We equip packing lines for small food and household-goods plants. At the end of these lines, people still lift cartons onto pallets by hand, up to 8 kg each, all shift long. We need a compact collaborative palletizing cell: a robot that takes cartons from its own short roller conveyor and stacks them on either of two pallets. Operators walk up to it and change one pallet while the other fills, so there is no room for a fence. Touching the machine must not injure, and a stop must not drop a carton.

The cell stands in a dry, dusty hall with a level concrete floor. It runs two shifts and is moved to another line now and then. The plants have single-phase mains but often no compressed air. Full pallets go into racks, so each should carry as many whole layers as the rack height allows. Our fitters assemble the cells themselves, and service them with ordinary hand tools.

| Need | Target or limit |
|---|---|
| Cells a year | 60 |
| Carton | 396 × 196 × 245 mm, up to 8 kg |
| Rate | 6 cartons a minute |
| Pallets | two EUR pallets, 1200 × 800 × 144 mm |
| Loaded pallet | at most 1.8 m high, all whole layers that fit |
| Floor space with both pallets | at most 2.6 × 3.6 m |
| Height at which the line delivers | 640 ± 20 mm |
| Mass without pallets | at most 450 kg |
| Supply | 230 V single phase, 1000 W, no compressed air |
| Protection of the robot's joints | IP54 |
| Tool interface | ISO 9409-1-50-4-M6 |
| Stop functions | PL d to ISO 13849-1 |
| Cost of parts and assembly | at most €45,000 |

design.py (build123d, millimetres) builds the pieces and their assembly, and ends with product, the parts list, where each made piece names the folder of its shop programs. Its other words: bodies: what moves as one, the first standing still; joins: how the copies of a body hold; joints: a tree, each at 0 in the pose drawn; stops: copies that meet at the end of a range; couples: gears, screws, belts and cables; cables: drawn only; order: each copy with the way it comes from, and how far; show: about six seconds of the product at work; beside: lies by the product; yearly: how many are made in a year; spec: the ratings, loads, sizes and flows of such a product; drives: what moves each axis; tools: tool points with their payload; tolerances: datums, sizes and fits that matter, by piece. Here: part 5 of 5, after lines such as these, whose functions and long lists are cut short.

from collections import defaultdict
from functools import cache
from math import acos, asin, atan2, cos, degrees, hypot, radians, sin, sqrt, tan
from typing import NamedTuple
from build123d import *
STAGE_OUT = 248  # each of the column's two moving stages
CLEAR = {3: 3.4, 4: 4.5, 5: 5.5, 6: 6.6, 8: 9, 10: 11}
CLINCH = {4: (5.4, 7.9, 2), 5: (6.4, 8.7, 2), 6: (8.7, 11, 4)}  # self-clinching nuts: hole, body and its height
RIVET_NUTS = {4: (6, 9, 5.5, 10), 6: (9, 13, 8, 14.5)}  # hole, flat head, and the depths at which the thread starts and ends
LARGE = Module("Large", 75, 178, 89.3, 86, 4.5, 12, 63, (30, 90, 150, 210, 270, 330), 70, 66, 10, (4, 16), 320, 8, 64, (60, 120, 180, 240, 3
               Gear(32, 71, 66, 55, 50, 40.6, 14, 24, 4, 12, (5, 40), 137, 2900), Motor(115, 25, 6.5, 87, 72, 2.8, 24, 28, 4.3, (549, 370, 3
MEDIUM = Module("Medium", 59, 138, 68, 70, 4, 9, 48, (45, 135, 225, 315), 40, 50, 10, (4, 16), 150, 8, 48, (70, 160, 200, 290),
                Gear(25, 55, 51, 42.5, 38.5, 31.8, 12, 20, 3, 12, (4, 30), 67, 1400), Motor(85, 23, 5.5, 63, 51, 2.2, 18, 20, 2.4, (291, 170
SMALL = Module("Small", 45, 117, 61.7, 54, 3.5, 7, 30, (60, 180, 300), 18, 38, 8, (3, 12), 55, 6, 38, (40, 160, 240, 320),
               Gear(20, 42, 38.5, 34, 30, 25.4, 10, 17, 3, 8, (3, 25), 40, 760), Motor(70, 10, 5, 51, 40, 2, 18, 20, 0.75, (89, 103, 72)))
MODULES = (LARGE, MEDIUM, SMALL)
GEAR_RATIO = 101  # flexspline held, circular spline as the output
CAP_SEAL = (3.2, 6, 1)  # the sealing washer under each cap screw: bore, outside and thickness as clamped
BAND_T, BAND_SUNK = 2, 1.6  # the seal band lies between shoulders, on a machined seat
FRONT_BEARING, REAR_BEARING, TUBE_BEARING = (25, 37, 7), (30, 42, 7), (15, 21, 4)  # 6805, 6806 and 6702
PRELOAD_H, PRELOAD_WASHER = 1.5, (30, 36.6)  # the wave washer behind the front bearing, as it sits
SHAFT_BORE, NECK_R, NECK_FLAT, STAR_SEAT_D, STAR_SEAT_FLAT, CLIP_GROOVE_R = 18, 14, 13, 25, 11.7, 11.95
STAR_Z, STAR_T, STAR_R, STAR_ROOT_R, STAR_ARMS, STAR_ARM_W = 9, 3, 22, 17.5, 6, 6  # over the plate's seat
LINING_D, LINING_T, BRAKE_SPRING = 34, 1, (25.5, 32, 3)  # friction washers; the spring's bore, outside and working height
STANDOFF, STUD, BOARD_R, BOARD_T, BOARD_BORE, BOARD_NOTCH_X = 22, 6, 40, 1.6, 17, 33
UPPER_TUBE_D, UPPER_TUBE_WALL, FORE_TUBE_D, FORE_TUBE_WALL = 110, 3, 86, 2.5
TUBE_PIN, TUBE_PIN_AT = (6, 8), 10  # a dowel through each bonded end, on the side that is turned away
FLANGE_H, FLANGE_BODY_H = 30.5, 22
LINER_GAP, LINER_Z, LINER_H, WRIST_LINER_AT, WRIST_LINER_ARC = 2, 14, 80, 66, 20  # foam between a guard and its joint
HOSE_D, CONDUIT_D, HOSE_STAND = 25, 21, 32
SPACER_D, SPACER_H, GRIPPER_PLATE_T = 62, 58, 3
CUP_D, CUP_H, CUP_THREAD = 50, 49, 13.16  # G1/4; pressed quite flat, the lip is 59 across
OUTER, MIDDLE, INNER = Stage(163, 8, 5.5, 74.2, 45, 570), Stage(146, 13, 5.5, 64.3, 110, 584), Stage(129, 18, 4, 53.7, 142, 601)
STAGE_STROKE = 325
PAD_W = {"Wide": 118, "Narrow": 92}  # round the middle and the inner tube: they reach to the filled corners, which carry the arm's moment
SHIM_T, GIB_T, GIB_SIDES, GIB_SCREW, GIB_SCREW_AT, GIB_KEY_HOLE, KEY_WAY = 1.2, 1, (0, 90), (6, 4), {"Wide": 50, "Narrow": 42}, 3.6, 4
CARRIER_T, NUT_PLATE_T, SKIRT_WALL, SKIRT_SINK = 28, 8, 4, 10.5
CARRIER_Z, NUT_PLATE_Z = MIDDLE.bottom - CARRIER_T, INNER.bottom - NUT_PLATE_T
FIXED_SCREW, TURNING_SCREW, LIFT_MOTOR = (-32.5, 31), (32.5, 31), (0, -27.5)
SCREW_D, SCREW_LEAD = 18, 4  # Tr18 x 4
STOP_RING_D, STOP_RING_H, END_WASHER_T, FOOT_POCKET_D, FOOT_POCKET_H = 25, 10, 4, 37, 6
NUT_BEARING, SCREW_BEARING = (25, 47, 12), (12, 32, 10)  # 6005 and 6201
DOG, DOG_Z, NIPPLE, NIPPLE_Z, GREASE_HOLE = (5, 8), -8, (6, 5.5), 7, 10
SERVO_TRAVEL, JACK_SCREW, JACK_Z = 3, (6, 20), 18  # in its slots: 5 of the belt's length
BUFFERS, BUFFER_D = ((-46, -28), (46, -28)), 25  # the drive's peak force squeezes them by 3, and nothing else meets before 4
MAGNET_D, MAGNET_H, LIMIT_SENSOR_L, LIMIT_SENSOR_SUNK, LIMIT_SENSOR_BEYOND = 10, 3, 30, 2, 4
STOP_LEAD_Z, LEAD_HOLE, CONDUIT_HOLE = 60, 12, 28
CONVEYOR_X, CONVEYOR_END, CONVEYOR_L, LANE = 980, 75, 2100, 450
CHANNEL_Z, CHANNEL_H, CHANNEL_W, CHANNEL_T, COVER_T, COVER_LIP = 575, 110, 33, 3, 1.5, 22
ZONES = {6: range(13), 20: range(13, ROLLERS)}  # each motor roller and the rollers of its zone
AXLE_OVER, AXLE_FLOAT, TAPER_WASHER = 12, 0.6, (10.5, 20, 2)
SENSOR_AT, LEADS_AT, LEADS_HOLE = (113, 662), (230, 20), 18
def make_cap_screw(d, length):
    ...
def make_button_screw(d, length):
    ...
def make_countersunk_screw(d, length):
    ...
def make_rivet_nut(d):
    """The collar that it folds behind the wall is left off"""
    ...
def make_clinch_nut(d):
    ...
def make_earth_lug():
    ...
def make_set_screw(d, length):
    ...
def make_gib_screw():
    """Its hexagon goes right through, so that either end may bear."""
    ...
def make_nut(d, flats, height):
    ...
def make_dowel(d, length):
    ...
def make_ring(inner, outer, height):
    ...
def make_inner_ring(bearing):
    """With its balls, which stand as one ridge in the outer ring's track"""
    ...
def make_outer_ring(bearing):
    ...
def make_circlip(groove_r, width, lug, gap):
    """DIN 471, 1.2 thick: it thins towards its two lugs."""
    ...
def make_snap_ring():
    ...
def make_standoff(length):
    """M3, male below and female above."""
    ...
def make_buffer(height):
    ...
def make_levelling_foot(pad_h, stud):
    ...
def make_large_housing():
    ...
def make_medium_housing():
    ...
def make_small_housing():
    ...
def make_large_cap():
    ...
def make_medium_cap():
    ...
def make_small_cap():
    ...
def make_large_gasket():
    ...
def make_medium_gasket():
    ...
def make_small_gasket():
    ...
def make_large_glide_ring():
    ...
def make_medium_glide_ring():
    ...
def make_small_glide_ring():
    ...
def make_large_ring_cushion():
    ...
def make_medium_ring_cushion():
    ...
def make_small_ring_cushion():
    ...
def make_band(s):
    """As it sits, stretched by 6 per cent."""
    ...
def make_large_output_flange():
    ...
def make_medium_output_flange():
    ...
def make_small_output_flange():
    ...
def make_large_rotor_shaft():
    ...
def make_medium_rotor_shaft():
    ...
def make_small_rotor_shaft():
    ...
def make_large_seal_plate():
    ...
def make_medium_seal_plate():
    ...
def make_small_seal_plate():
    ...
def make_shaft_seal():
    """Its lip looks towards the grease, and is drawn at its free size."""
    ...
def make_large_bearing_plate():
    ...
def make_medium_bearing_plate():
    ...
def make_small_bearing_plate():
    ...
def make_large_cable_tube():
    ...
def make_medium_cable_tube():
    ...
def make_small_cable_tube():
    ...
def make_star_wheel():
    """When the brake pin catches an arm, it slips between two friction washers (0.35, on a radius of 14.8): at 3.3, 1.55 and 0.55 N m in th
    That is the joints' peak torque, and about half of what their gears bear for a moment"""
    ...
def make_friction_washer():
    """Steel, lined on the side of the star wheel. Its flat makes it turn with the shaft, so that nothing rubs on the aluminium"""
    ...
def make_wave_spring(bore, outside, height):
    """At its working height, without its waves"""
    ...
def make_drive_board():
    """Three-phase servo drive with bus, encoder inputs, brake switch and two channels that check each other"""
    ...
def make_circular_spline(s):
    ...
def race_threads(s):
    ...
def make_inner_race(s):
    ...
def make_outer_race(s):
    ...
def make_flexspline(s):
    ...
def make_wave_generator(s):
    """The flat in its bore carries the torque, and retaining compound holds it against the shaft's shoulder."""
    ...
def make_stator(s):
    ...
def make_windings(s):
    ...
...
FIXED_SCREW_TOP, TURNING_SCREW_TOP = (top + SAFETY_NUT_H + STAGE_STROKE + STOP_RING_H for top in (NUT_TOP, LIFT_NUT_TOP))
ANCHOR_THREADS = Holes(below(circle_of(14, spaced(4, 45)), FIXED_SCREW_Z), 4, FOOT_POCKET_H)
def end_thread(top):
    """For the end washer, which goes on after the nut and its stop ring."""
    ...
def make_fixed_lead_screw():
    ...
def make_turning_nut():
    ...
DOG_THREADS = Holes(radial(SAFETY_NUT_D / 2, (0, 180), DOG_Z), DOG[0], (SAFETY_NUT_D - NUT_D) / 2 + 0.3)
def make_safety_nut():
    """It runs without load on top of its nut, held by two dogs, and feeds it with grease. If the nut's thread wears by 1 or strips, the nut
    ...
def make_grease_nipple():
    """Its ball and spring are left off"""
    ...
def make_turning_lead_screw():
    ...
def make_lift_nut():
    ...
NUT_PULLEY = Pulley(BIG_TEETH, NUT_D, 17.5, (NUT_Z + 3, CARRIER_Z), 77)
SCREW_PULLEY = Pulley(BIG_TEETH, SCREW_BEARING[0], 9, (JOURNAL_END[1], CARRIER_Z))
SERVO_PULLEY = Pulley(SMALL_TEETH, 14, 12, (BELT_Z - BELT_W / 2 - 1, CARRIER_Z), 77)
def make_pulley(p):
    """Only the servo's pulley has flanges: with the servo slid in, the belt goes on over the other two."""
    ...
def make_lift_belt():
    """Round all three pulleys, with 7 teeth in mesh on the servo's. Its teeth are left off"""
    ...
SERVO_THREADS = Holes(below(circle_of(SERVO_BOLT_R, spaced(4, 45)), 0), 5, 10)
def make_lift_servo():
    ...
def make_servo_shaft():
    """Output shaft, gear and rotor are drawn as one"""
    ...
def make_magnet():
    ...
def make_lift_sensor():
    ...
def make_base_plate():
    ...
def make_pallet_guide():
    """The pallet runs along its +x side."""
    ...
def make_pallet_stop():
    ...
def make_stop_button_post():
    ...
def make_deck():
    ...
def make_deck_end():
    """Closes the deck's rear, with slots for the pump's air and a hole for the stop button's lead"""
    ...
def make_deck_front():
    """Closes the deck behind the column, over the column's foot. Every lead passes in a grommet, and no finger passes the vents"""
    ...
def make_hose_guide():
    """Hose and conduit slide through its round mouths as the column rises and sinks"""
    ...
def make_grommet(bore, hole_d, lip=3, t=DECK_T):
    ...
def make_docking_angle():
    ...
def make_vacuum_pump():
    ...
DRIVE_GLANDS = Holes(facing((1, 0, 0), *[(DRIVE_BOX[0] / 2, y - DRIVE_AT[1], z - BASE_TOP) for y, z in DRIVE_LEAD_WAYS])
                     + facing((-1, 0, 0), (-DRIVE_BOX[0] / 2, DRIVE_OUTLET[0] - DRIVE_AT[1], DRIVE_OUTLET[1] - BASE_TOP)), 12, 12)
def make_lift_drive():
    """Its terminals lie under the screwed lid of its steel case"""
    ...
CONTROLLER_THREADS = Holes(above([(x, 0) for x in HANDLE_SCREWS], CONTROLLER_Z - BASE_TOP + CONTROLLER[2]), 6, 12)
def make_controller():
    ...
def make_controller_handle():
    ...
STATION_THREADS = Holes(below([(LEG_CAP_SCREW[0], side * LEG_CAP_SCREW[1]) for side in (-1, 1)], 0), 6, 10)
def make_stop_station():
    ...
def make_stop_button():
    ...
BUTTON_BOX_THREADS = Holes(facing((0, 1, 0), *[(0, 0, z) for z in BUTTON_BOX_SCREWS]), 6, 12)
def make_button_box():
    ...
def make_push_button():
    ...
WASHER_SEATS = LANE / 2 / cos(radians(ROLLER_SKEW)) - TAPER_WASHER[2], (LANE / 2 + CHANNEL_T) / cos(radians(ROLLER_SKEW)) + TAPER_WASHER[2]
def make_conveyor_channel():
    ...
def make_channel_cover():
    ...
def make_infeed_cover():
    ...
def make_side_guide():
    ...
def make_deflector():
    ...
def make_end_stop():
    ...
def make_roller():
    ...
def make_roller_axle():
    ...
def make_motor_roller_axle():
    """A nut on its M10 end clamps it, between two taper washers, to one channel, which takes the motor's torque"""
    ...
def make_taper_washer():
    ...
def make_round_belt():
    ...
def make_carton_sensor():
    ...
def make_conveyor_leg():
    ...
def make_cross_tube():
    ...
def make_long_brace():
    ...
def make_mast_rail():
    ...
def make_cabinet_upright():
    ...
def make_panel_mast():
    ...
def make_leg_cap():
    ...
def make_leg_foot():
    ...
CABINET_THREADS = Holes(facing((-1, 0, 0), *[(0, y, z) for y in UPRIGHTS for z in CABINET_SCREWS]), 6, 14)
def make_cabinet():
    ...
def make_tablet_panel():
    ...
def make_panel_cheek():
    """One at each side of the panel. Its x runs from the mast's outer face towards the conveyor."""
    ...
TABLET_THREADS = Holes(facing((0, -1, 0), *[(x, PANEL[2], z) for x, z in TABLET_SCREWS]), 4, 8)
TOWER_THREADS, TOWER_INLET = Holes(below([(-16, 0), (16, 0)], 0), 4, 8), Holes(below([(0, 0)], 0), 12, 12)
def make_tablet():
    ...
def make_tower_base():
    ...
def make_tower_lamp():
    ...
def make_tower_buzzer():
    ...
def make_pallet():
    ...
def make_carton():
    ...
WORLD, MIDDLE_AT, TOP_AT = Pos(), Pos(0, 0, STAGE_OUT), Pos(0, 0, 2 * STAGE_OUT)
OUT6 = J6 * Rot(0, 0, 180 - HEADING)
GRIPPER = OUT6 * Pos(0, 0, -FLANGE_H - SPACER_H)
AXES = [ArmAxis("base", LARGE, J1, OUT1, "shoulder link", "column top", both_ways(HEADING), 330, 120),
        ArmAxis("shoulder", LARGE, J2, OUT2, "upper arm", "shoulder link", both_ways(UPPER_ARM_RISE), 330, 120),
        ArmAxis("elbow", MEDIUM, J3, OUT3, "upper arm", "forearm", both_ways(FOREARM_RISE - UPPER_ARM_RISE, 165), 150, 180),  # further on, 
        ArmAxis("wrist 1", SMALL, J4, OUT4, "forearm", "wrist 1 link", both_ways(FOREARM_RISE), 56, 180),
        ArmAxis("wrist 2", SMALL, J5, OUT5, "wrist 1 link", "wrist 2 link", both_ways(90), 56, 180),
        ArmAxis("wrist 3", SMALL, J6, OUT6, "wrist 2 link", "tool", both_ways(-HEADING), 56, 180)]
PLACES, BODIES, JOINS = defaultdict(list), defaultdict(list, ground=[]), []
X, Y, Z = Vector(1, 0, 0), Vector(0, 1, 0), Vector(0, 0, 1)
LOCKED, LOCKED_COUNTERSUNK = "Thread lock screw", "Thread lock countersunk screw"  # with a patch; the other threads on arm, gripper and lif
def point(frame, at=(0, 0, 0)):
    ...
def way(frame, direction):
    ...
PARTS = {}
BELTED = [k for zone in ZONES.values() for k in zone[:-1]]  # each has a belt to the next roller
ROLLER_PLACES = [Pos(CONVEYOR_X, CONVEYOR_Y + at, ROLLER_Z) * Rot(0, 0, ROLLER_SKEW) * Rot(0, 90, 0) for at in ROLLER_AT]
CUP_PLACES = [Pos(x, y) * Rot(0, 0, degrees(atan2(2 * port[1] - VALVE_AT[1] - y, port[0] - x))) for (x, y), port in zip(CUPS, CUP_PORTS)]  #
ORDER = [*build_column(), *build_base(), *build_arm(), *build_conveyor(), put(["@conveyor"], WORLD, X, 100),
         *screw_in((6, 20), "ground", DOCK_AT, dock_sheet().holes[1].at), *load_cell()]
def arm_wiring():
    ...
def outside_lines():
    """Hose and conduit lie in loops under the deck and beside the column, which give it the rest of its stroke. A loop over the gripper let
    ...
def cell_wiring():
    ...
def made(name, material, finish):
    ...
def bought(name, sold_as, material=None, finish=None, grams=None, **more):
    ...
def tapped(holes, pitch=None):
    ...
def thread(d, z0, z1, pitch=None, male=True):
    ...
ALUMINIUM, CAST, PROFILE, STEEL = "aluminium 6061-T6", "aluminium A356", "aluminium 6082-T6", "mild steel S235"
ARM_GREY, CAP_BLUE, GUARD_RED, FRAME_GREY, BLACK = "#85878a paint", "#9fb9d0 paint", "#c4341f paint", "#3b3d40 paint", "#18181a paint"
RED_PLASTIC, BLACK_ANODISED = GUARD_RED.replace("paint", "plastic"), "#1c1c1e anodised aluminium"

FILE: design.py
def module_pieces(s):
    n, g, m = s.name, s.gear, s.motor
    gear = f"strain wave reducer, hollow hat unit {g.size} with crossed roller bearing, 100 to 1, {g.newton_metres} N m, {2 * g.r} across, bore {2 * NECK_R} with a flat"
    motor = f"frameless torque motor {m.d} x {m.stack}, bore {m.bore}, {m.newton_metres} N m, 48 V"
    return {**made(f"{n} housing", CAST, ARM_GREY), **made(f"{n} cap", "PA12", CAP_BLUE), **made(f"{n} gasket", "foam", "black rubber"),
            **made(f"{n} glide ring", "PTFE", "black plastic"), **made(f"{n} ring cushion", "foam", "black rubber"), **made(f"{n} seal plate", ALUMINIUM, "aluminium"),
            **bought(f"{n} brake spring", f"nested wave spring {BRAKE_SPRING[1]} x {BRAKE_SPRING[0]}, free height 5, {s.brake_newtons} N at {BRAKE_SPRING[2]}", "spring steel", "blackened steel", 3),
            **made(f"{n} output flange", ALUMINIUM, "aluminium"), **made(f"{n} rotor shaft", "aluminium 7075-T6", "aluminium"), **made(f"{n} bearing plate", ALUMINIUM, "aluminium"),
            **made(f"{n} cable tube", ALUMINIUM, "aluminium"), **made(f"{n} tube adapter", ALUMINIUM, "aluminium"),
            **bought(f"{n} seal band", f"flat rubber seal band {s.band_w:g} x {BAND_T}, {round(1.88 * s.band_r)} across when slack", "rubber NBR", "#77797c rubber", flexible=True),
            **bought(f"{n} stator", motor, "laminated silicon steel", "steel", m.grams[0]), **bought(f"{n} windings", motor, "copper, potted", "copper", m.grams[1]),
            **bought(f"{n} rotor", motor, "steel ring with neodymium magnets", "nickel", m.grams[2]),
            **bought(f"{n} wave generator", gear, "alloy steel", "bright steel", round(0.13 * g.grams)), **bought(f"{n} flexspline", gear, "alloy steel", "bright steel", round(0.11 * g.grams)),
            **bought(f"{n} circular spline", gear, "ductile iron", "grey steel", round(0.15 * g.grams)),
            **bought(f"{n} output bearing inner ring", gear, "bearing steel", "bright steel", round(0.25 * g.grams), threads=tapped(race_threads(s))),
            **bought(f"{n} output bearing outer ring", gear, "bearing steel", "bright steel", round(0.36 * g.grams)),
            **bought(f"Standoff M3x{s.pillar}", f"male-female hexagon standoff M3 x {s.pillar} + {STUD}, 5.5 across flats", "aluminium", "aluminium",
                     threads=thread(3, 0, -STUD) + thread(3, s.pillar, s.pillar - 8, male=False))}


STANDARDS = {"Cap screw": "ISO4762", LOCKED: "ISO4762", LOCKED_COUNTERSUNK: "ISO10642", "Button screw": "ISO7380", "Set screw": "ISO4026"}
SOLENOID = "brake solenoid 48 V 2 W with spring-out locking pin, stroke 4"
FIXED_SCREW_SET = "lead screw Tr18 x 4 with foot flange, turning bronze nut 80 long and safety nut"
TURNING_SCREW_SET = "lead screw Tr18 x 4, left-hand, with machined end, flanged bronze nut 80 long and safety nut"
SERVO = "servo motor 60 flange, 400 W, 1.27 N m, 3000 rpm, with holding brake, absolute encoder, planetary gear 3 to 1 and a flat on its shaft"
CUP = "bellows suction cup 50 mm, 1.5 folds, silicone, G1/4 male, 65 N"
VALVES = "vacuum valve block with two bistable 3/2 impulse valves, which keep their state without power, four coils 24 V 2 W, with check valve and vacuum switch"
ROLLER, DRIVEN_ROLLER = "conveyor roller 50 x 1.5, two grooves, with ball bearings and sprung axle", "motor roller 50, 24 V 35 W, 2 N m, 0.4 m/s, two grooves, with Hall encoder"
TOWER, STOP, BUTTON_STATION = "signal tower 60, 24 V, green, red and buzzer", "emergency stop station, two channels", "push-button station 24 V, start and stop"
LINERS = {"Upper": 3, "Forearm": 4, "Wrist": 3}
GIB_STEEL = "stainless spring steel 301"
BOX = "robot controller, 230 V in, 48 V 25 A and 24 V out, with electronic fuse, brake chopper and safety board"
PIECES = {
    **{name: entry for s in MODULES for name, entry in module_pieces(s).items()},
    **{name: {"bought": f"{standard} {name.split()[-1]}"} for name in PLACES for kind, standard in STANDARDS.items() if name.startswith(kind)},
    **{f"{name} {ring} ring": {"bought": f"BEARING {number}"} for name, number in (("Front bearing", 6805), ("Nut bearing", 6005), ("Screw bearing", 6201)) for ring in ("inner", "outer")},
    **{name: entry for kind, sold_as in (("Rear", "sealed ball bearing 6806, 30 x 42 x 7"), ("Tube", "shielded ball bearing 6702, 15 x 21 x 4")) for ring in ("inner", "outer")
       for name, entry in bought(f"{kind} bearing {ring} ring", sold_as, "bearing steel", "bright steel").items()},
    **bought("Preload washer", f"wave spring washer for a bearing of 37, free height 3, 60 N at {PRELOAD_H}", "spring steel", "blackened steel", 1),
    **bought("Shaft seal", "radial shaft seal DIN 3760 A 32 x 42 x 7", "rubber FKM", "brown rubber", 6),

    **bought("Friction washer", "friction washer 34 x 25 x 1 with a flat in its bore, steel with a dry lining on one side, friction 0.35", "steel", "dark grey plastic", 2),
    **{name: entry for d, (_, _, start, end) in RIVET_NUTS.items()
       for name, entry in bought(f"Rivet nut M{d}", f"blind rivet nut M{d}, flat head, sheet 0.5-3, steel", "steel", "zinc steel", threads=thread(d, -start, -end, male=False)).items()},
    **{f"Clinch nut M{d}": {"bought": f"CLINCH M{d}"} for d in CLINCH},
    **{name: {"bought": f"ISO2338 {name.split()[-1]}"} for name in PLACES if name.startswith("Dowel")},
    **bought("Thin nut M10", "ISO4035 M10"), **bought("Thin nut M8x1", "ISO4035 M8x1"), **bought("Nut M12", "ISO4032 M12"), **bought("Washer M5", "ISO7089 M5"),
    **bought("Sealing washer M3", f"sealing washer for M3, steel with bonded rubber, {CAP_SEAL[1]} across, {CAP_SEAL[2]} thick", "steel", "zinc steel"),
    **bought(f"Standoff M3x{STANDOFF}", f"male-female hexagon standoff M3 x {STANDOFF} + {STUD}, 5.5 across flats", "aluminium", "aluminium",
             threads=thread(3, 0, -STUD) + thread(3, STANDOFF, STANDOFF - 8, male=False)),
    **bought("Circlip 25", "shaft circlip DIN 471 25 x 1.2, groove 23.9 x 1.3", "spring steel", "blackened steel", flexible=True),
    **bought("Snap ring 30", "snap ring for shafts SW 30 x 1.5, groove 29 x 1.6", "spring steel", "blackened steel", flexible=True),
    **bought("Earth lug", "bare crimp cable lug DIN 46234, 6 - 2.5", "copper", "tin"), **bought("Bearing spacer", "spacer sleeve 12.2 x 17 x 8", "steel", "bright steel"),
    **made("Star wheel", "steel C45", "blackened steel"), **made("Drive board", "FR4", "green"), **made("Tool board", "FR4", "green"),
    **bought("Brake solenoid", SOLENOID, "steel", "zinc steel", 14), **bought("Brake pin", SOLENOID, "hardened steel", "bright steel", 2),
    **bought("Motor encoder disc", "optical encoder disc 40 on a hub with a set screw, 1000 lines", "aluminium", "chrome", 5, threads=tapped(DISC_THREAD)),
    **bought("Motor encoder reader", "reflective optical encoder reader, 3.3 V", "plastic", "black plastic", 0.3),
    **bought("Output encoder ring", "magnet ring 25 on a hub, for an absolute encoder, 18 bit", "aluminium", "dark grey plastic", 6, threads=tapped(OUTPUT_RING_THREAD)),
    **bought("Output encoder reader", "absolute magnetic encoder reader, 3.3 V", "plastic", "black plastic", 0.4),
    **made("Upper arm tube", ALUMINIUM, "polished aluminium"), **made("Forearm tube", ALUMINIUM, "polished aluminium"), **made("Elbow link", CAST, ARM_GREY),
    **made("Arm foot", ALUMINIUM, "aluminium"), **made("Tool flange", ALUMINIUM, "aluminium"),
    **bought("Cable gland", "cable gland M12 x 1.5 for 7 mm", "brass", "nickel", 12, threads=thread(12, 0, -8, 1.5)),
    **bought("Service socket", "round socket M12 x 1.5 with dust cap", "brass", "nickel", 30, threads=thread(12, 0, -8, 1.5)),
    **bought("Tool socket", "round socket M8, 8 pins, panel thread M10 x 0.75, with leads and its plug", "brass", "nickel", 8, threads=thread(10, 0, -8, 0.75)),
    **made("Elbow guard", "HDPE", RED_PLASTIC), **made("Wrist guard", "HDPE", RED_PLASTIC), **made("Guard strap", "PA12", "black plastic"),
    **{name: entry for guard_name, t in LINERS.items() for name, entry in bought(f"{guard_name} guard liner", f"self-adhesive EPDM foam {t} thick, cut to size", "foam", "black rubber").items()},
    **made("Upper guard plate", "aluminium 5052-H32", GUARD_RED), **made("Forearm guard plate", "aluminium 5052-H32", GUARD_RED),
    **bought("Guard switch", "capacitive proximity switch, flat, 40 x 14 x 12, 24 V", "plastic", "black plastic", 10),
    **made("Upper hose holder", "PA12", "black plastic"), **made("Forearm hose holder", "PA12", "black plastic"), **made("Column hose clamp", "PA12", "black plastic"),
    **bought("Upper cable tie", "cable tie 5 x 430", "PA6", "black plastic", flexible=True), **bought("Forearm cable tie", "cable tie 5 x 360", "PA6", "black plastic", flexible=True),
    **made("Gripper spacer", ALUMINIUM, BLACK_ANODISED), **made("Gripper plate", "aluminium 5052-H32", BLACK_ANODISED),
    **made("Long gripper rim", "foam", "black rubber"), **made("Short gripper rim", "foam", "black rubber"),
    **bought("Cup fitting", CUP, "aluminium", "aluminium", 9, threads=thread(CUP_THREAD, 0, 9.5, 1.337)), **bought("Suction cup", CUP, "silicone rubber", "translucent white", 14, flexible=True),
    **bought("Cup elbow", "push-in elbow G1/4 female for 6 mm tube", "aluminium", "nickel", 14, threads=thread(CUP_THREAD, 0, 8, 1.337, False)),
    **bought("Valve block", VALVES, "aluminium", "dark grey plastic", 240, threads=tapped(VALVE_THREADS)),
    **{name: entry for stage in ("Outer", "Middle", "Inner") for name, entry in made(f"{stage} column tube", PROFILE, "#b4b2ad anodised aluminium").items()},
    **made("Middle skirt", ALUMINIUM, "aluminium"), **made("Inner skirt", ALUMINIUM, "aluminium"), **made("Service cover", "aluminium 5052-H32", "#b4b2ad anodised aluminium"),
    **made("Outer wiper rim", ALUMINIUM, BLACK_ANODISED), **made("Middle wiper rim", ALUMINIUM, BLACK_ANODISED),
    **{name: entry for size in PAD_W for kind in ("glide pad", "upper glide pad") for name, entry in made(f"{size} {kind}", "acetal (POM)", "white plastic").items()},
    **{name: entry for size, w in PAD_W.items() for name, entry in bought(f"{size} pad shim", f"laminated shim {SHIM_T}, peels in layers of 0.05, cut {w} long", "stainless steel", "stainless steel").items()},
    **made("Wide gib", GIB_STEEL, "stainless steel"), **made("Narrow gib", GIB_STEEL, "stainless steel"),
    **bought("Gib screw", f"hollow lock screw M{GIB_SCREW[0]} x {GIB_SCREW[1]}, hexagon right through, with a locking patch", "steel", "blackened steel", threads=thread(GIB_SCREW[0], 0, -GIB_SCREW[1])),
    **made("Column head", ALUMINIUM, "aluminium"), **made("Arm plate", STEEL, "blackened steel"), **made("Column foot", ALUMINIUM, "aluminium"),
    **made("Lift carrier", ALUMINIUM, "aluminium"), **made("Nut plate", STEEL, "zinc steel"),
    **bought("Fixed lead screw", FIXED_SCREW_SET, "steel", "bright steel", threads=tapped(ANCHOR_THREADS) + tapped(end_thread(FIXED_SCREW_TOP))),
    **bought("Turning nut", FIXED_SCREW_SET, "phosphor bronze", "bronze"),
    **bought("Turning lead screw", TURNING_SCREW_SET, "steel", "bright steel", threads=thread(10, JOURNAL_END[0], JOURNAL_END[1] + 1) + tapped(end_thread(TURNING_SCREW_TOP))),
    **bought("Lift nut", TURNING_SCREW_SET, "phosphor bronze", "bronze"),
    **bought("Turning safety nut", FIXED_SCREW_SET, "phosphor bronze", "bronze", threads=tapped(DOG_THREADS)),
    **bought("Lift safety nut", TURNING_SCREW_SET, "phosphor bronze", "bronze", threads=tapped(DOG_THREADS)),
    **bought("Grease nipple", "flush grease nipple DIN 3405, drive-in 6", "steel", "zinc steel"),
    **bought("Nut pulley", "timing pulley HTD 5M, 36 teeth, 15 mm belt, bore 25", "aluminium", "aluminium", threads=tapped(NUT_PULLEY.thread)),
    **bought("Screw pulley", "timing pulley HTD 5M, 36 teeth, 15 mm belt, bore 12 with a flat", "aluminium", "aluminium"),
    **bought("Servo pulley", "timing pulley HTD 5M, 24 teeth, 15 mm belt, flanged, bore 14", "steel", "blackened steel", threads=tapped(SERVO_PULLEY.thread)),
    **bought("Lift belt", "timing belt HTD 5M, 15 wide, endless, 360 long", "rubber", "black rubber", flexible=True),
    **bought("Lift servo", SERVO, "aluminium", "black paint", 2100, threads=tapped(SERVO_THREADS)), **bought("Lift servo shaft", SERVO, "steel", "bright steel", 500),
    **bought("Lift limit sensor", "magnetic proximity sensor M8 x 1, 24 V, normally closed", "brass", "nickel", 15, threads=thread(8, 0, LIMIT_SENSOR_L, 1)),
    **bought("Limit magnet", f"MAGNET {MAGNET_D}x{MAGNET_H}"),
    **bought("Stop ring", "polyurethane spring ring 25 x 18.2 x 10, 90 Shore A", "polyurethane rubber", "red rubber"), **bought("End washer", "shaft end washer 25 x 6.6 x 4", "steel", "blackened steel"),
    **{name: entry for size, h in (("Short", NUT_PLATE_Z - MIDDLE.bottom), ("Tall", CARRIER_Z - OUTER.bottom))
       for name, entry in bought(f"{size} buffer", f"polyurethane buffer {BUFFER_D} x {h}, 90 Shore A, M5", "polyurethane rubber", "red rubber", threads=thread(5, 0, -6)).items()},
    **made("Base plate", STEEL, BLACK), **made("Pallet guide", STEEL, BLACK), **made("Pallet stop", STEEL, BLACK), **made("Stop button post", STEEL, BLACK),
    **{name: entry for piece in ("Deck", "Deck end", "Deck front") for name, entry in made(piece, STEEL, "#2c3038 paint").items()},
    **made("Docking angle", STEEL, BLACK), **bought("Base foot", "levelling foot 50, M12 x 40, with a hexagon socket", "steel", "zinc steel", threads=thread(12, 8, 48)),
    **bought("Conveyor foot", "levelling foot 50, M12 x 90, with a hexagon socket", "steel", "zinc steel", threads=thread(12, 12, 102)),
    **made("Hose guide", "PA12", "black plastic"), **bought("Pallet sensor", "photoelectric sensor M12 x 1 with background suppression, 24 V", "brass", "nickel", 20, threads=thread(12, 0, -CHANNEL_T - 1, 1)),
    **bought("Button box", BUTTON_STATION, "plastic", "light grey plastic", 250, threads=tapped(BUTTON_BOX_THREADS)),
    **bought("Green push button", BUTTON_STATION, "plastic", "green plastic", 20), **bought("Red push button", BUTTON_STATION, "plastic", "red plastic", 20),
    **bought("Lead grommet", "rubber grommet for a 12 hole, bore 7", "rubber", "black rubber"), **bought("Channel grommet", "rubber grommet for an 18 hole, bore 11", "rubber", "black rubber"),
    **bought("Conduit grommet", "rubber grommet for a 28 hole, bore 21.5", "rubber", "black rubber"),
    **bought("Vacuum pump", "rotary vane vacuum pump 230 V 250 W, 8 m3/h, with inlet filter and thermal cut-out", "aluminium", "grey paint", 9500),
    **bought("Lift drive", "servo drive 230 V 400 W with safe torque off and brake output, in an earthed steel case, IP54", "steel", "light grey paint", 2400, threads=tapped(DRIVE_GLANDS, 1.5)),
    **bought("Controller", BOX, "steel", "#6d6a64 paint", 16800, threads=tapped(CONTROLLER_THREADS)), **bought("Controller handle", "bridge handle, 148 between its screws", "plastic", "black plastic", 150),
    **bought("Stop station", STOP, "plastic", "light grey plastic", 250, threads=tapped(STATION_THREADS)), **bought("Stop button", STOP, "plastic", "red plastic", 25),
    **made("Conveyor channel", STEEL, FRAME_GREY), **made("Channel cover", STEEL, "#2a2a2c paint"), **made("Infeed cover", STEEL, "#2a2a2c paint"), **made("End stop", STEEL, "zinc steel"),
    **made("Side guide", "acetal (POM)", "black plastic"), **made("Deflector", "acetal (POM)", "black plastic"),
    **{name: entry for piece in ("Conveyor leg", "Cross tube", "Long brace", "Mast rail", "Cabinet upright", "Panel mast", "Leg cap", "Leg foot", "Tablet panel", "Panel cheek") for name, entry in made(piece, STEEL, FRAME_GREY).items()},
    **bought("Roller", ROLLER, "steel", "zinc steel", 880), **bought("Roller axle", ROLLER, "steel", "zinc steel", 350),
    **bought("Motor roller", DRIVEN_ROLLER, "steel", "zinc steel", 900), **bought("Motor roller axle", DRIVEN_ROLLER, "steel", "zinc steel", 1400, threads=thread(10, -LANE / 2 - AXLE_OVER, -WASHER_SEATS[0])),
    **bought("Taper washer", "taper washer 10.5 x 20, 3 degrees", "steel", "zinc steel"),
    **bought("Round belt", "round drive belt 4 mm, endless, 260 long", "polyurethane rubber", "translucent white", flexible=True),
    **bought("Carton sensor", "diffuse photoelectric sensor M12 x 1, 24 V", "brass", "nickel", 20, threads=thread(12, 0, -CHANNEL_T - 1, 1)),
    **bought("Cabinet", "wired cell cabinet 500 x 310 x 210: mains switch, fuses, PLC, 24 V 10 A supply, two roller drives, cable glands", "steel", "light grey paint", 14000, threads=tapped(CABINET_THREADS)),
    **bought("Tablet", "operator's tablet in its holder", "plastic", "#8fa3ad plastic", 900, threads=tapped(TABLET_THREADS)),
    **bought("Signal tower base", TOWER, "plastic", "black plastic", 70, threads=tapped(TOWER_THREADS) + tapped(TOWER_INLET, 1.5)), **bought("Green signal lamp", TOWER, "plastic", "green plastic", 70),
    **bought("Red signal lamp", TOWER, "plastic", "red plastic", 70), **bought("Signal buzzer", TOWER, "plastic", "black plastic", 80),
    **bought("Pallet", "EUR pallet 1200 x 800 x 144", "pine", "pine", 25000, prop=True), **bought("Carton", "filled carton 396 x 196 x 245", "card", "#a98a5c card", 8000, prop=True)}


def hinge(name, on, moves, frame, direction=Z, **more):
    return {"name": name, "type": "hinge", "on": on, "moves": moves, "at": point(frame), "axis": way(frame, direction), **more}


LIFT_RANGE = [-STAGE_OUT, STAGE_STROKE - STAGE_OUT]
ARM_BODIES = ["column top", "shoulder link", "upper arm", "forearm", "wrist 1 link", "wrist 2 link", "tool"]
JOINTS = [{"name": "lift", "type": "slide", "on": "ground", "moves": "column middle", "at": [0, 0, OUTER.top], "axis": [0, 0, 1], "range": LIFT_RANGE,
           "after": {"shoulder": 45}},
          {"name": "upper lift", "type": "slide", "on": "column middle", "moves": "column top", "at": [0, 0, MIDDLE.top + STAGE_OUT], "axis": [0, 0, 1], "range": LIFT_RANGE},
          *[hinge(name, "column middle", name, MIDDLE_AT * Pos(*at, CARRIER_Z)) for name, at in (("lift nut", FIXED_SCREW), ("lift screw", TURNING_SCREW), ("lift servo", LIFT_MOTOR))],
          # These are the arm's ranges. Hose and guards leave less, so the controller limits this cell, from the pose as drawn, to: base -130 to 150, shoulder -20 to 75,
          # elbow -70 to 70, wrist 1 -60 to 90, wrist 2 -15 to 15, wrist 3 -100 to 125. The twelve places of a layer, on both pallets, need the base from -127 to 147.
          *[hinge(a.name, on, moves, a.at, range=a.range) for a, on, moves in zip(AXES, ARM_BODIES, ARM_BODIES[1:])],
          *[hinge(f"{a.name} rotor", a.case, f"{a.name} rotor", a.at * Pos(0, 0, a.size.stack_z)) for a in AXES],
          *[hinge(f"{a.name} brake slip", f"{a.name} rotor", f"{a.name} star wheel", a.at * Pos(0, 0, a.size.plate_z + STAR_Z), holds_by=PARTS[a.name]["brake"]) for a in AXES],
          *[hinge(f"roller {k + 1}", "ground", f"roller {k + 1}", at) for k, at in enumerate(ROLLER_PLACES)]]
COUPLES = [*[{"follows": f"{a.name} rotor", "drive": a.name, "ratio": GEAR_RATIO if a.case == on else -GEAR_RATIO, "between": PARTS[a.name]["gear"], "unit": True} for a, on in zip(AXES, ARM_BODIES)],
           {"follows": "lift nut", "drive": "lift", "ratio": 360 / SCREW_LEAD, "between": ["Turning nut-1", "Fixed lead screw-1"], "unit": True},
           {"follows": "lift screw", "drive": "lift nut", "between": ["Screw pulley-1", "Nut pulley-1"], "belt": "Lift belt-1"},
           {"follows": "lift servo", "drive": "lift screw", "between": ["Servo pulley-1", "Screw pulley-1"], "belt": "Lift belt-1"},
           {"follows": "upper lift", "drive": "lift screw", "ratio": SCREW_LEAD / 360, "between": ["Lift nut-1", "Turning lead screw-1"], "unit": True},
           *[{"follows": f"roller {k + 1}", "drive": f"roller {by + 1}", "between": [PARTS[f"roller {k + 1}"][0], PARTS[f"roller {by + 1}"][0]], "belt": f"Round belt-{BELTED.index(min(k, by)) + 1}"}
             for motor, zone in ZONES.items() for k, by in [(k, k - 1) for k in range(motor + 1, zone.stop)] + [(k, k + 1) for k in range(motor - 1, zone.start - 1, -1)]]]
CONVEYOR_DRIVES = [f"roller {k + 1}" for k in ZONES]

# Dowels are placed closely and meet a hole and a slot, or are reamed through both pieces as they are joined.
TOLERANCES = {name: {"features": [{"at": point(at, (0, 0, -2)), "position": 0.07} for holes in patterns for at in holes.at]}
              for name, *patterns in (("Arm foot", FOOT_DOWEL_HOLE), ("Arm plate", ARM_PLATE_HOLES["dowels"], HEAD_DOWEL_SEATS[0]), ("Column head", HEAD_HOLES["plate dowels"]),
                                      ("Gripper spacer", SPACER_HOLES["plate"]), ("Gripper plate", GRIPPER_PIN_SEATS[0]))}
TOLERANCES["together"] = [["Column head", "Inner column tube"], ["Upper arm tube", "Large tube adapter"], ["Upper arm tube", "Medium tube adapter"],
                          ["Forearm tube", "Small tube adapter"], ["Forearm tube", "Elbow link"]]

SHOW = [{"move": {**dict(zip(("lift", *[a.name for a in AXES]), pose)), **dict.fromkeys(CONVEYOR_DRIVES, rolled)}, "seconds": seconds, "steady": True}
        for pose, rolled, seconds in (((-40, 0, 15.1, -2.5, 12.6, 0, 0), -360, 1.1), ((-115, 58.6, 26.5, -6, 20.5, 8, -23.6), -1080, 2), ((-190, 133.6, 15.1, -17, -1.8, 0, -53.6), -1800, 2),
                                      ((-222, 147, 6.5, -15.2, -8.7, 0, -57), -2160, 0.9), ((-240, 147, 2.1, -13.9, -11.8, 0, -57), -2160, 0.7))]


def copies(name, piece):
    return [at * piece for at in PLACES[name]]


if __name__ == "__main__":
    assembly = Compound(children=[
        *copies("Nut bearing inner ring", make_inner_ring(NUT_BEARING)),  # Nut bearing inner ring
        *copies("Nut bearing outer ring", make_outer_ring(NUT_BEARING)),  # Nut bearing outer ring
        *copies("Screw bearing inner ring", make_inner_ring(SCREW_BEARING)),  # Screw bearing inner ring
        *copies("Screw bearing outer ring", make_outer_ring(SCREW_BEARING)),  # Screw bearing outer ring
        *copies("Lift carrier", make_lift_carrier()),  # Lift carrier
        *copies("Fixed lead screw", make_fixed_lead_screw()),  # Fixed lead screw
        *copies("Turning nut", make_turning_nut()),  # Turning nut
        *copies("Turning lead screw", make_turning_lead_screw()),  # Turning lead screw
        *copies("Inner column tube", make_inner_column_tube()),  # Inner column tube
        *copies("Nut plate", make_nut_plate()),  # Nut plate
        *copies("Cap screw M6x25", make_cap_screw(6, 25)),  # Cap screw M6x25
        *copies("Lift nut", make_lift_nut()),  # Lift nut
        *copies("Thread lock screw M4x16", make_cap_screw(4, 16)),  # Thread lock screw M4x16
        *copies("Lift safety nut", make_safety_nut()),  # Lift safety nut
        *copies("Turning safety nut", make_safety_nut()),  # Turning safety nut
        *copies("Grease nipple", make_grease_nipple()),  # Grease nipple
        *copies("Set screw M5x8", make_set_screw(*DOG)),  # Set screw M5x8
        *copies("Inner skirt", make_inner_skirt()),  # Inner skirt
        *copies("Cap screw M6x35", make_cap_screw(6, 35)),  # Cap screw M6x35
        *copies("Gib screw", make_gib_screw()),  # Gib screw
        *copies("Narrow gib", make_narrow_gib()),  # Narrow gib
        *copies("Narrow pad shim", make_pad_backing("Narrow", SHIM_T)),  # Narrow pad shim
        *copies("Narrow glide pad", make_narrow_glide_pad()),  # Narrow glide pad
        *copies("Lift servo", make_lift_servo()),  # Lift servo
        *copies("Lift servo shaft", make_servo_shaft()),  # Lift servo shaft
        *copies("Servo pulley", make_pulley(SERVO_PULLEY)),  # Servo pulley
        *copies("Set screw M4x6", make_set_screw(4, 6)),  # Set screw M4x6
        *copies("Nut pulley", make_pulley(NUT_PULLEY)),  # Nut pulley
        *copies("Bearing spacer", make_ring(6.1, 8.5, CARRIER_T - 2 * SCREW_BEARING[2])),  # Bearing spacer
        *copies("Washer M5", make_ring(2.65, 5, 1)),  # Washer M5
        *copies("Thread lock screw M5x16", make_cap_screw(5, 16)),  # Thread lock screw M5x16
        *copies("Set screw M6x20", make_set_screw(*JACK_SCREW)),  # Set screw M6x20
        *copies("Short buffer", make_buffer(NUT_PLATE_Z - MIDDLE.bottom)),  # Short buffer
        *copies("Lift limit sensor", make_lift_sensor()),  # Lift limit sensor
        *copies("Limit magnet", make_magnet()),  # Limit magnet
        *copies("Stop ring", make_ring(SCREW_D / 2 + 0.1, STOP_RING_D / 2, STOP_RING_H)),  # Stop ring
        *copies("End washer", make_ring(CLEAR[6] / 2, STOP_RING_D / 2, END_WASHER_T)),  # End washer
        *copies("Thread lock screw M4x10", make_cap_screw(4, 10)),  # Thread lock screw M4x10
        *copies("Thin nut M8x1", make_nut(8, 13, 4)),  # Thin nut M8x1
        *copies("Circlip 25", make_circlip(11.95, 3, 4.4, 4.2)),  # Circlip 25
        *copies("Screw pulley", make_pulley(SCREW_PULLEY)),  # Screw pulley
        *copies("Lift belt", make_lift_belt()),  # Lift belt
        *copies("Column foot", make_column_foot()),  # Column foot
        *copies("Tall buffer", make_buffer(CARRIER_Z - OUTER.bottom)),  # Tall buffer
        *copies("Middle column tube", make_middle_column_tube()),  # Middle column tube
        *copies("Middle skirt", make_middle_skirt()),  # Middle skirt
        *copies("Cap screw M6x60", make_cap_screw(6, 60)),  # Cap screw M6x60
        *copies("Wide gib", make_wide_gib()),  # Wide gib
        *copies("Wide pad shim", make_pad_backing("Wide", SHIM_T)),  # Wide pad shim
        *copies("Wide glide pad", make_wide_glide_pad()),  # Wide glide pad
        *copies("Cap screw M6x30", make_cap_screw(6, 30)),  # Cap screw M6x30
        *copies("Thin nut M10", make_nut(10, 16, 5)),  # Thin nut M10
        *copies("Outer column tube", make_outer_column_tube()),  # Outer column tube
        *copies("Wide upper glide pad", make_wide_upper_glide_pad()),  # Wide upper glide pad
        *copies("Service cover", make_service_cover()),  # Service cover
        *copies("Outer wiper rim", make_outer_wiper_rim()),  # Outer wiper rim
        *copies("Button screw M5x16", make_button_screw(5, 16)),  # Button screw M5x16
        *copies("Narrow upper glide pad", make_narrow_upper_glide_pad()),  # Narrow upper glide pad
        *copies("Middle wiper rim", make_middle_wiper_rim()),  # Middle wiper rim
        *copies("Dowel 8x16", make_dowel(8, 16)),  # Dowel 8x16
        *copies("Dowel 5x30", make_dowel(5, 30)),  # Dowel 5x30
        *copies("Arm plate", make_arm_plate()),  # Arm plate
        *copies("Column head", make_column_head()),  # Column head
        *copies("Cable gland", make_gland()),  # Cable gland
        *copies("Cap screw M8x25", make_cap_screw(8, 25)),  # Cap screw M8x25
        *copies("Base plate", make_base_plate()),  # Base plate
        *copies("Pallet guide", make_pallet_guide()),  # Pallet guide
        *copies("Stop button post", make_stop_button_post()),  # Stop button post
        *copies("Leg cap", make_leg_cap()),  # Leg cap
        *copies("Deck", make_deck()),  # Deck
        *copies("Deck end", make_deck_end()),  # Deck end
        *copies("Deck front", make_deck_front()),  # Deck front
        *copies("Conduit grommet", make_grommet(CONDUIT_D + 0.5, CONDUIT_HOLE, 1.5)),  # Conduit grommet
        *copies("Hose guide", make_hose_guide()),  # Hose guide
        *copies("Pallet stop", make_pallet_stop()),  # Pallet stop
        *copies("Pallet sensor", make_carton_sensor()),  # Pallet sensor
        *copies("Lead grommet", make_grommet(7, LEAD_HOLE, 1.2)),  # Lead grommet
        *copies("Base foot", make_levelling_foot(8, 40)),  # Base foot
        *copies("Cap screw M8x30", make_cap_screw(8, 30)),  # Cap screw M8x30
        *copies("Column hose clamp", make_column_hose_clamp()),  # Column hose clamp
        *copies("Vacuum pump", make_vacuum_pump()),  # Vacuum pump
        *copies("Lift drive", make_lift_drive()),  # Lift drive
        *copies("Thread lock screw M6x16", make_cap_screw(6, 16)),  # Thread lock screw M6x16
        *copies("Cap screw M6x16", make_cap_screw(6, 16)),  # Cap screw M6x16
        *copies("Stop station", make_stop_station()),  # Stop station
        *copies("Stop button", make_stop_button()),  # Stop button
        *copies("Button box", make_button_box()),  # Button box
        *copies("Green push button", make_push_button()),  # Green push button
        *copies("Red push button", make_push_button()),  # Red push button
        *copies("Cap screw M6x12", make_cap_screw(6, 12)),  # Cap screw M6x12
        *copies("Docking angle", make_docking_angle()),  # Docking angle
        *copies("Cap screw M8x16", make_cap_screw(8, 16)),  # Cap screw M8x16
        *copies("Earth lug", make_earth_lug()),  # Earth lug
        *copies("Controller", make_controller()),  # Controller
        *copies("Controller handle", make_controller_handle()),  # Controller handle
        *copies("Upper arm tube", make_upper_arm_tube()),  # Upper arm tube
        *copies("Forearm tube", make_forearm_tube()),  # Forearm tube
        *copies("Elbow link", make_elbow_link()),  # Elbow link
        *copies("Large tube adapter", make_large_tube_adapter()),  # Large tube adapter
        *copies("Medium tube adapter", make_medium_tube_adapter()),  # Medium tube adapter
        *copies("Small tube adapter", make_small_tube_adapter()),  # Small tube adapter
        *copies("Tool flange", make_tool_flange()),  # Tool flange
        *copies("Dowel 6x12", make_dowel(6, 12)),  # Dowel 6x12
        *copies("Dowel 6x8", make_dowel(*TUBE_PIN)),  # Dowel 6x8
        *copies("Tool board", make_tool_board()),  # Tool board
        *copies("Large housing", make_large_housing()),  # Large housing
        *copies("Large rotor shaft", make_large_rotor_shaft()),  # Large rotor shaft
        *copies("Large stator", make_stator(LARGE)),  # Large stator
        *copies("Large windings", make_windings(LARGE)),  # Large windings
        *copies("Large rotor", make_rotor(LARGE)),  # Large rotor
        *copies("Large wave generator", make_wave_generator(LARGE)),  # Large wave generator
        *copies("Large flexspline", make_flexspline(LARGE)),  # Large flexspline
        *copies("Large circular spline", make_circular_spline(LARGE)),  # Large circular spline
        *copies("Large output bearing inner ring", make_inner_race(LARGE)),  # Large output bearing inner ring
        *copies("Large output bearing outer ring", make_outer_race(LARGE)),  # Large output bearing outer ring
        *copies("Large bearing plate", make_large_bearing_plate()),  # Large bearing plate
        *copies("Large output flange", make_large_output_flange()),  # Large output flange
        *copies("Large cable tube", make_large_cable_tube()),  # Large cable tube
        *copies("Large seal plate", make_large_seal_plate()),  # Large seal plate
        *copies("Shaft seal", make_shaft_seal()),  # Shaft seal
        *copies("Front bearing inner ring", make_inner_ring(FRONT_BEARING)),  # Front bearing inner ring
        *copies("Front bearing outer ring", make_outer_ring(FRONT_BEARING)),  # Front bearing outer ring
        *copies("Rear bearing inner ring", make_inner_ring(REAR_BEARING)),  # Rear bearing inner ring
        *copies("Rear bearing outer ring", make_outer_ring(REAR_BEARING)),  # Rear bearing outer ring
        *copies("Snap ring 30", make_snap_ring()),  # Snap ring 30
        *copies("Tube bearing inner ring", make_inner_ring(TUBE_BEARING)),  # Tube bearing inner ring
        *copies("Tube bearing outer ring", make_outer_ring(TUBE_BEARING)),  # Tube bearing outer ring
        *copies("Preload washer", make_wave_spring(*PRELOAD_WASHER, PRELOAD_H)),  # Preload washer
        *copies("Motor encoder disc", make_encoder_disc()),  # Motor encoder disc
        *copies("Output encoder ring", make_output_encoder_ring()),  # Output encoder ring
        *copies("Drive board", make_drive_board()),  # Drive board
        *copies("Motor encoder reader", make_reader(3)),  # Motor encoder reader
        *copies("Output encoder reader", make_reader(6)),  # Output encoder reader
        *copies("Star wheel", make_star_wheel()),  # Star wheel
        *copies("Friction washer", make_friction_washer()),  # Friction washer
        *copies("Large brake spring", make_wave_spring(*BRAKE_SPRING)),  # Large brake spring
        *copies("Standoff M3x70", make_standoff(70)),  # Standoff M3x70
        *copies("Set screw M3x5", make_set_screw(3, 5)),  # Set screw M3x5
        *copies("Thread lock screw M3x10", make_cap_screw(3, 10)),  # Thread lock screw M3x10
        *copies("Thread lock screw M5x40", make_cap_screw(5, 40)),  # Thread lock screw M5x40
        *copies("Large glide ring", make_large_glide_ring()),  # Large glide ring
        *copies("Large ring cushion", make_large_ring_cushion()),  # Large ring cushion
        *copies("Brake solenoid", make_brake_solenoid()),  # Brake solenoid
        *copies("Brake pin", make_brake_pin()),  # Brake pin
        *copies("Thread lock screw M3x8", make_cap_screw(3, 8)),  # Thread lock screw M3x8
        *copies("Standoff M3x22", make_standoff(STANDOFF)),  # Standoff M3x22
        *copies("Standoff M3x18", make_standoff(18)),  # Standoff M3x18
        *copies("Set screw M3x4", make_set_screw(3, 4)),  # Set screw M3x4
        *copies("Medium housing", make_medium_housing()),  # Medium housing
        *copies("Medium rotor shaft", make_medium_rotor_shaft()),  # Medium rotor shaft

        *copies("Medium stator", make_stator(MEDIUM)),  # Medium stator
        *copies("Medium windings", make_windings(MEDIUM)),  # Medium windings
        *copies("Medium rotor", make_rotor(MEDIUM)),  # Medium rotor
        *copies("Medium wave generator", make_wave_generator(MEDIUM)),  # Medium wave generator
        *copies("Medium flexspline", make_flexspline(MEDIUM)),  # Medium flexspline
        *copies("Medium circular spline", make_circular_spline(MEDIUM)),  # Medium circular spline
        *copies("Medium output bearing inner ring", make_inner_race(MEDIUM)),  # Medium output bearing inner ring
        *copies("Medium output bearing outer ring", make_outer_race(MEDIUM)),  # Medium output bearing outer ring
        *copies("Medium bearing plate", make_medium_bearing_plate()),  # Medium bearing plate
        *copies("Medium output flange", make_medium_output_flange()),  # Medium output flange
        *copies("Medium cable tube", make_medium_cable_tube()),  # Medium cable tube
        *copies("Medium seal plate", make_medium_seal_plate()),  # Medium seal plate
        *copies("Medium brake spring", make_wave_spring(*BRAKE_SPRING)),  # Medium brake spring
        *copies("Standoff M3x40", make_standoff(40)),  # Standoff M3x40
        *copies("Thread lock screw M4x30", make_cap_screw(4, 30)),  # Thread lock screw M4x30
        *copies("Medium glide ring", make_medium_glide_ring()),  # Medium glide ring
        *copies("Medium ring cushion", make_medium_ring_cushion()),  # Medium ring cushion
        *copies("Small housing", make_small_housing()),  # Small housing
        *copies("Small rotor shaft", make_small_rotor_shaft()),  # Small rotor shaft
        *copies("Small stator", make_stator(SMALL)),  # Small stator
        *copies("Small windings", make_windings(SMALL)),  # Small windings
        *copies("Small rotor", make_rotor(SMALL)),  # Small rotor
        *copies("Small wave generator", make_wave_generator(SMALL)),  # Small wave generator
        *copies("Small flexspline", make_flexspline(SMALL)),  # Small flexspline
        *copies("Small circular spline", make_circular_spline(SMALL)),  # Small circular spline
        *copies("Small output bearing inner ring", make_inner_race(SMALL)),  # Small output bearing inner ring
        *copies("Small output bearing outer ring", make_outer_race(SMALL)),  # Small output bearing outer ring
        *copies("Small bearing plate", make_small_bearing_plate()),  # Small bearing plate
        *copies("Small output flange", make_small_output_flange()),  # Small output flange
        *copies("Small cable tube", make_small_cable_tube()),  # Small cable tube
        *copies("Small seal plate", make_small_seal_plate()),  # Small seal plate
        *copies("Small brake spring", make_wave_spring(*BRAKE_SPRING)),  # Small brake spring
        *copies("Thread lock screw M3x25", make_cap_screw(3, 25)),  # Thread lock screw M3x25
        *copies("Small glide ring", make_small_glide_ring()),  # Small glide ring
        *copies("Small ring cushion", make_small_ring_cushion()),  # Small ring cushion
        *copies("Gripper plate", make_gripper_plate()),  # Gripper plate
        *copies("Cup fitting", make_cup_fitting()),  # Cup fitting
        *copies("Suction cup", make_suction_cup()),  # Suction cup
        *copies("Cup elbow", make_cup_elbow()),  # Cup elbow
        *copies("Valve block", make_valve_block()),  # Valve block
        *copies("Button screw M4x10", make_button_screw(4, 10)),  # Button screw M4x10
        *copies("Long gripper rim", make_long_gripper_rim()),  # Long gripper rim
        *copies("Short gripper rim", make_short_gripper_rim()),  # Short gripper rim
        *copies("Arm foot", make_arm_foot()),  # Arm foot
        *copies("Cap screw M8x20", make_cap_screw(8, 20)),  # Cap screw M8x20
        *copies("Thread lock countersunk screw M4x16", make_countersunk_screw(4, 16)),  # Thread lock countersunk screw M4x16
        *copies("Large seal band", make_band(LARGE)),  # Large seal band
        *copies("Service socket", make_service_socket()),  # Service socket
        *copies("Medium seal band", make_band(MEDIUM)),  # Medium seal band
        *copies("Thread lock countersunk screw M3x12", make_countersunk_screw(3, 12)),  # Thread lock countersunk screw M3x12
        *copies("Small seal band", make_band(SMALL)),  # Small seal band
        *copies("Tool socket", make_tool_socket()),  # Tool socket
        *copies("Large gasket", make_large_gasket()),  # Large gasket
        *copies("Large cap", make_large_cap()),  # Large cap
        *copies("Cap screw M3x12", make_cap_screw(3, 12)),  # Cap screw M3x12
        *copies("Sealing washer M3", make_ring(CAP_SEAL[0] / 2, CAP_SEAL[1] / 2, CAP_SEAL[2])),  # Sealing washer M3
        *copies("Medium gasket", make_medium_gasket()),  # Medium gasket
        *copies("Medium cap", make_medium_cap()),  # Medium cap
        *copies("Small gasket", make_small_gasket()),  # Small gasket
        *copies("Small cap", make_small_cap()),  # Small cap
        *copies("Elbow guard", make_elbow_guard()),  # Elbow guard
        *copies("Upper guard liner", make_liner(ELBOW_GUARD, LINERS["Upper"], 180)),  # Upper guard liner
        *copies("Rivet nut M4", make_rivet_nut(4)),  # Rivet nut M4
        *copies("Upper guard plate", make_upper_guard_plate()),  # Upper guard plate
        *copies("Button screw M4x16", make_button_screw(4, 16)),  # Button screw M4x16
        *copies("Forearm guard liner", make_liner(ELBOW_GUARD, LINERS["Forearm"], 180)),  # Forearm guard liner
        *copies("Forearm guard plate", make_forearm_guard_plate()),  # Forearm guard plate
        *copies("Guard switch", make_guard_switch()),  # Guard switch
        *copies("Wrist guard", make_wrist_guard()),  # Wrist guard
        *copies("Wrist guard liner", make_liner(WRIST_GUARD, LINERS["Wrist"], WRIST_LINER_ARC)),  # Wrist guard liner
        *copies("Guard strap", make_guard_strap()),  # Guard strap
        *copies("Upper hose holder", make_upper_hose_holder()),  # Upper hose holder
        *copies("Upper cable tie", make_cable_tie(UPPER_TUBE_D)),  # Upper cable tie
        *copies("Forearm hose holder", make_forearm_hose_holder()),  # Forearm hose holder
        *copies("Forearm cable tie", make_cable_tie(FORE_TUBE_D)),  # Forearm cable tie
        *copies("Gripper spacer", make_gripper_spacer()),  # Gripper spacer
        *copies("Thread lock screw M6x70", make_cap_screw(6, 70)),  # Thread lock screw M6x70
        *copies("Conveyor leg", make_conveyor_leg()),  # Conveyor leg
        *copies("Leg foot", make_leg_foot()),  # Leg foot
        *copies("Cross tube", make_cross_tube()),  # Cross tube
        *copies("Long brace", make_long_brace()),  # Long brace
        *copies("Mast rail", make_mast_rail()),  # Mast rail
        *copies("Cabinet upright", make_cabinet_upright()),  # Cabinet upright
        *copies("Panel mast", make_panel_mast()),  # Panel mast
        *copies("Conveyor foot", make_levelling_foot(12, 90)),  # Conveyor foot
        *copies("Nut M12", make_nut(12, 18, 10.8)),  # Nut M12
        *copies("Rivet nut M6", make_rivet_nut(6)),  # Rivet nut M6
        *copies("Cap screw M6x20", make_cap_screw(6, 20)),  # Cap screw M6x20
        *copies("End stop", make_end_stop()),  # End stop
        *copies("Conveyor channel", make_conveyor_channel()),  # Conveyor channel
        *copies("Clinch nut M4", make_clinch_nut(4)),  # Clinch nut M4
        *copies("Clinch nut M6", make_clinch_nut(6)),  # Clinch nut M6
        *copies("Clinch nut M5", make_clinch_nut(5)),  # Clinch nut M5
        *copies("Channel grommet", make_grommet(11, LEADS_HOLE, 1, CHANNEL_T)),  # Channel grommet
        *copies("Roller", make_roller()),  # Roller
        *copies("Roller axle", make_roller_axle()),  # Roller axle
        *copies("Motor roller", make_roller()),  # Motor roller
        *copies("Motor roller axle", make_motor_roller_axle()),  # Motor roller axle
        *copies("Taper washer", make_taper_washer()),  # Taper washer
        *copies("Round belt", make_round_belt()),  # Round belt
        *copies("Button screw M5x8", make_button_screw(5, 8)),  # Button screw M5x8
        *copies("Carton sensor", make_carton_sensor()),  # Carton sensor
        *copies("Channel cover", make_channel_cover()),  # Channel cover
        *copies("Infeed cover", make_infeed_cover()),  # Infeed cover
        *copies("Side guide", make_side_guide()),  # Side guide
        *copies("Deflector", make_deflector()),  # Deflector
        *copies("Button screw M4x8", make_button_screw(4, 8)),  # Button screw M4x8
        *copies("Cabinet", make_cabinet()),  # Cabinet
        *copies("Signal tower base", make_tower_base()),  # Signal tower base
        *copies("Green signal lamp", make_tower_lamp()),  # Green signal lamp
        *copies("Red signal lamp", make_tower_lamp()),  # Red signal lamp
        *copies("Signal buzzer", make_tower_buzzer()),  # Signal buzzer
        *copies("Tablet panel", make_tablet_panel()),  # Tablet panel
        *copies("Panel cheek", make_panel_cheek()),  # Panel cheek
        *copies("Tablet", make_tablet()),  # Tablet
        *copies("Pallet", make_pallet()),  # Pallet
        *copies("Carton", make_carton()),  # Carton
    ])

product = {
    "name": "Collaborative palletizing cell with a six-axis robot arm on a lift column",
    "yearly": 60,
    "pieces": PIECES,
    "bodies": BODIES,
    "joins": JOINS,
    "joints": JOINTS,
    "couples": COUPLES,
    "stops": [{"joint": "lift", "at": LIFT_RANGE[0], "between": ["Lift carrier-1", "Tall buffer-1"]}, {"joint": "lift", "at": LIFT_RANGE[1], "between": ["Turning safety nut-1", "Stop ring-2"]},
              {"joint": "upper lift", "at": LIFT_RANGE[0], "between": ["Nut plate-1", "Short buffer-1"]}, {"joint": "upper lift", "at": LIFT_RANGE[1], "between": ["Lift safety nut-1", "Stop ring-1"]}],
    "drives": [*[{"joint": a.name, "by": PARTS[a.name]["motor"], "rated": a.size.gear.newton_metres, "peak": a.peak, "speed": a.speed, "brake": True} for a in AXES],
               # The lift's figures hold at the lower stage: the arm rises twice as fast, with half the force. Its screws lock themselves (4.5 degrees of lead, 6 of friction),
               # and the servo's brake holds them against creep. With the loaded arm at full reach and full height, weight and the pads' friction (0.2, on rows 177 and 128 apart) ask for 2500 N.
               # That puts 0.65 MPa on the nuts at 28 m/min: 18 of the 21 that bronze bears without a pause. The column moves once a layer, for 3 s; the arm alone moves the cartons.
               {"joint": "lift", "by": ["Lift servo-1", "Lift servo shaft-1"], "rated": 3600, "peak": 6000, "speed": 37.5, "brake": True},
               *[{"joint": name, "by": PARTS[name][::-1], "rated": 2, "peak": 4, "speed": 900} for name in CONVEYOR_DRIVES]],
    "tools": [{"on": "Tool flange-1", "at": point(OUT6, (0, 0, -FLANGE_H)), "payload_kg": 8}],  # a carton; with the gripper, the arm's 10 kg
    # Rails and what hangs on them:
    #   230 V, 1200 VA: mains inlet of the cabinet -> thick conduit -> controller; from its outlets the vacuum pump (1.1 A) and the lift drive (2 A).
    #   48 V, 25 A peak behind the controller's electronic fuse (15 A lasting): conduit -> gland in the arm's foot -> red and black pair of 1.5 mm2 from drive board
    #     to drive board, in plugs for 30 A, with the white bus pair in plugs of its own. The service socket taps the bus.
    #   Earth: from the controller to screws of their own in the base plate and the deck, from the cabinet to one in the conveyor's leg, and in their leads to pump, lift drive, servo and arm.
    #   Each drive board: three leads to its motor (23 A peak in the large joints, 15 A in the elbow, 6 A in the wrists), a switched pair to its brake solenoid,
    #     and both encoder readers soldered on. Two processors, each with a bus transceiver of its own, watch speed and current and answer the controller's safety board.
    #     Either of them, the watchdog, or a comparator at 30 A cuts the gate drivers' supply.
    #   24 V, 0.3 A: tool board, behind a 1 A fuse on the last drive board -> tool socket -> the valves' four coils and the vacuum switch.
    #   The guard's two switches sense a hand close to them and pause the cycle; they are no safety function. Their leads run in the hose's sleeve to the controller.
    #   Lift drive: a mains and a control lead from the controller, and one lead to the servo, its brake and its encoder, which rises in the conduit and hangs as a spiral inside the column.
    #     The controller reads both limit sensors.
    #   24 V, 10 A: cabinet -> two motor rollers (3 A each), carton sensor, signal tower and tablet. The controller reads the pallet sensors and the button box.
    #   Two emergency stops, on the post and under the tablet: two channels -> controller. It brakes the arm under power (category 1), and after 0.5 s opens the 48 V rail,
    #     the lift drive's torque and the roller drives. Its brake chopper stays on the arm's side of that switch, holds the rail under 54 V and then empties it, so that
    #     the brake pins fall in. The pump runs on and the impulse valves stay as they are, so that the carton stays gripped.
    "cables": arm_wiring() + outside_lines() + cell_wiring(),
    "beside": ["Pallet-2"],
    "order": ORDER,
    "show": SHOW,
    "tolerances": TOLERANCES,
    "spec": {"grams": 368000,  # the arm's 28.9 kg and the base plate's 143; the rest of the cell's mass is an estimate
             "volts": 230, "watts": 1000, "ip": 54,  # IP54 holds for the arm only, not for column, deck and conveyor
             # From the first cup to its tube. The air is sucked, at 0.6 bar under the room's pressure
             "flows": [{"of": "air", "bar": 0.6, "in": point(GRIPPER * CUP_PLACES[0], (0, 0, 2 - GRIPPER_PLATE_T - CUP_H)), "out": point(GRIPPER * CUP_PLACES[0], (17, 0, 17)), "bore": 4}]},
}
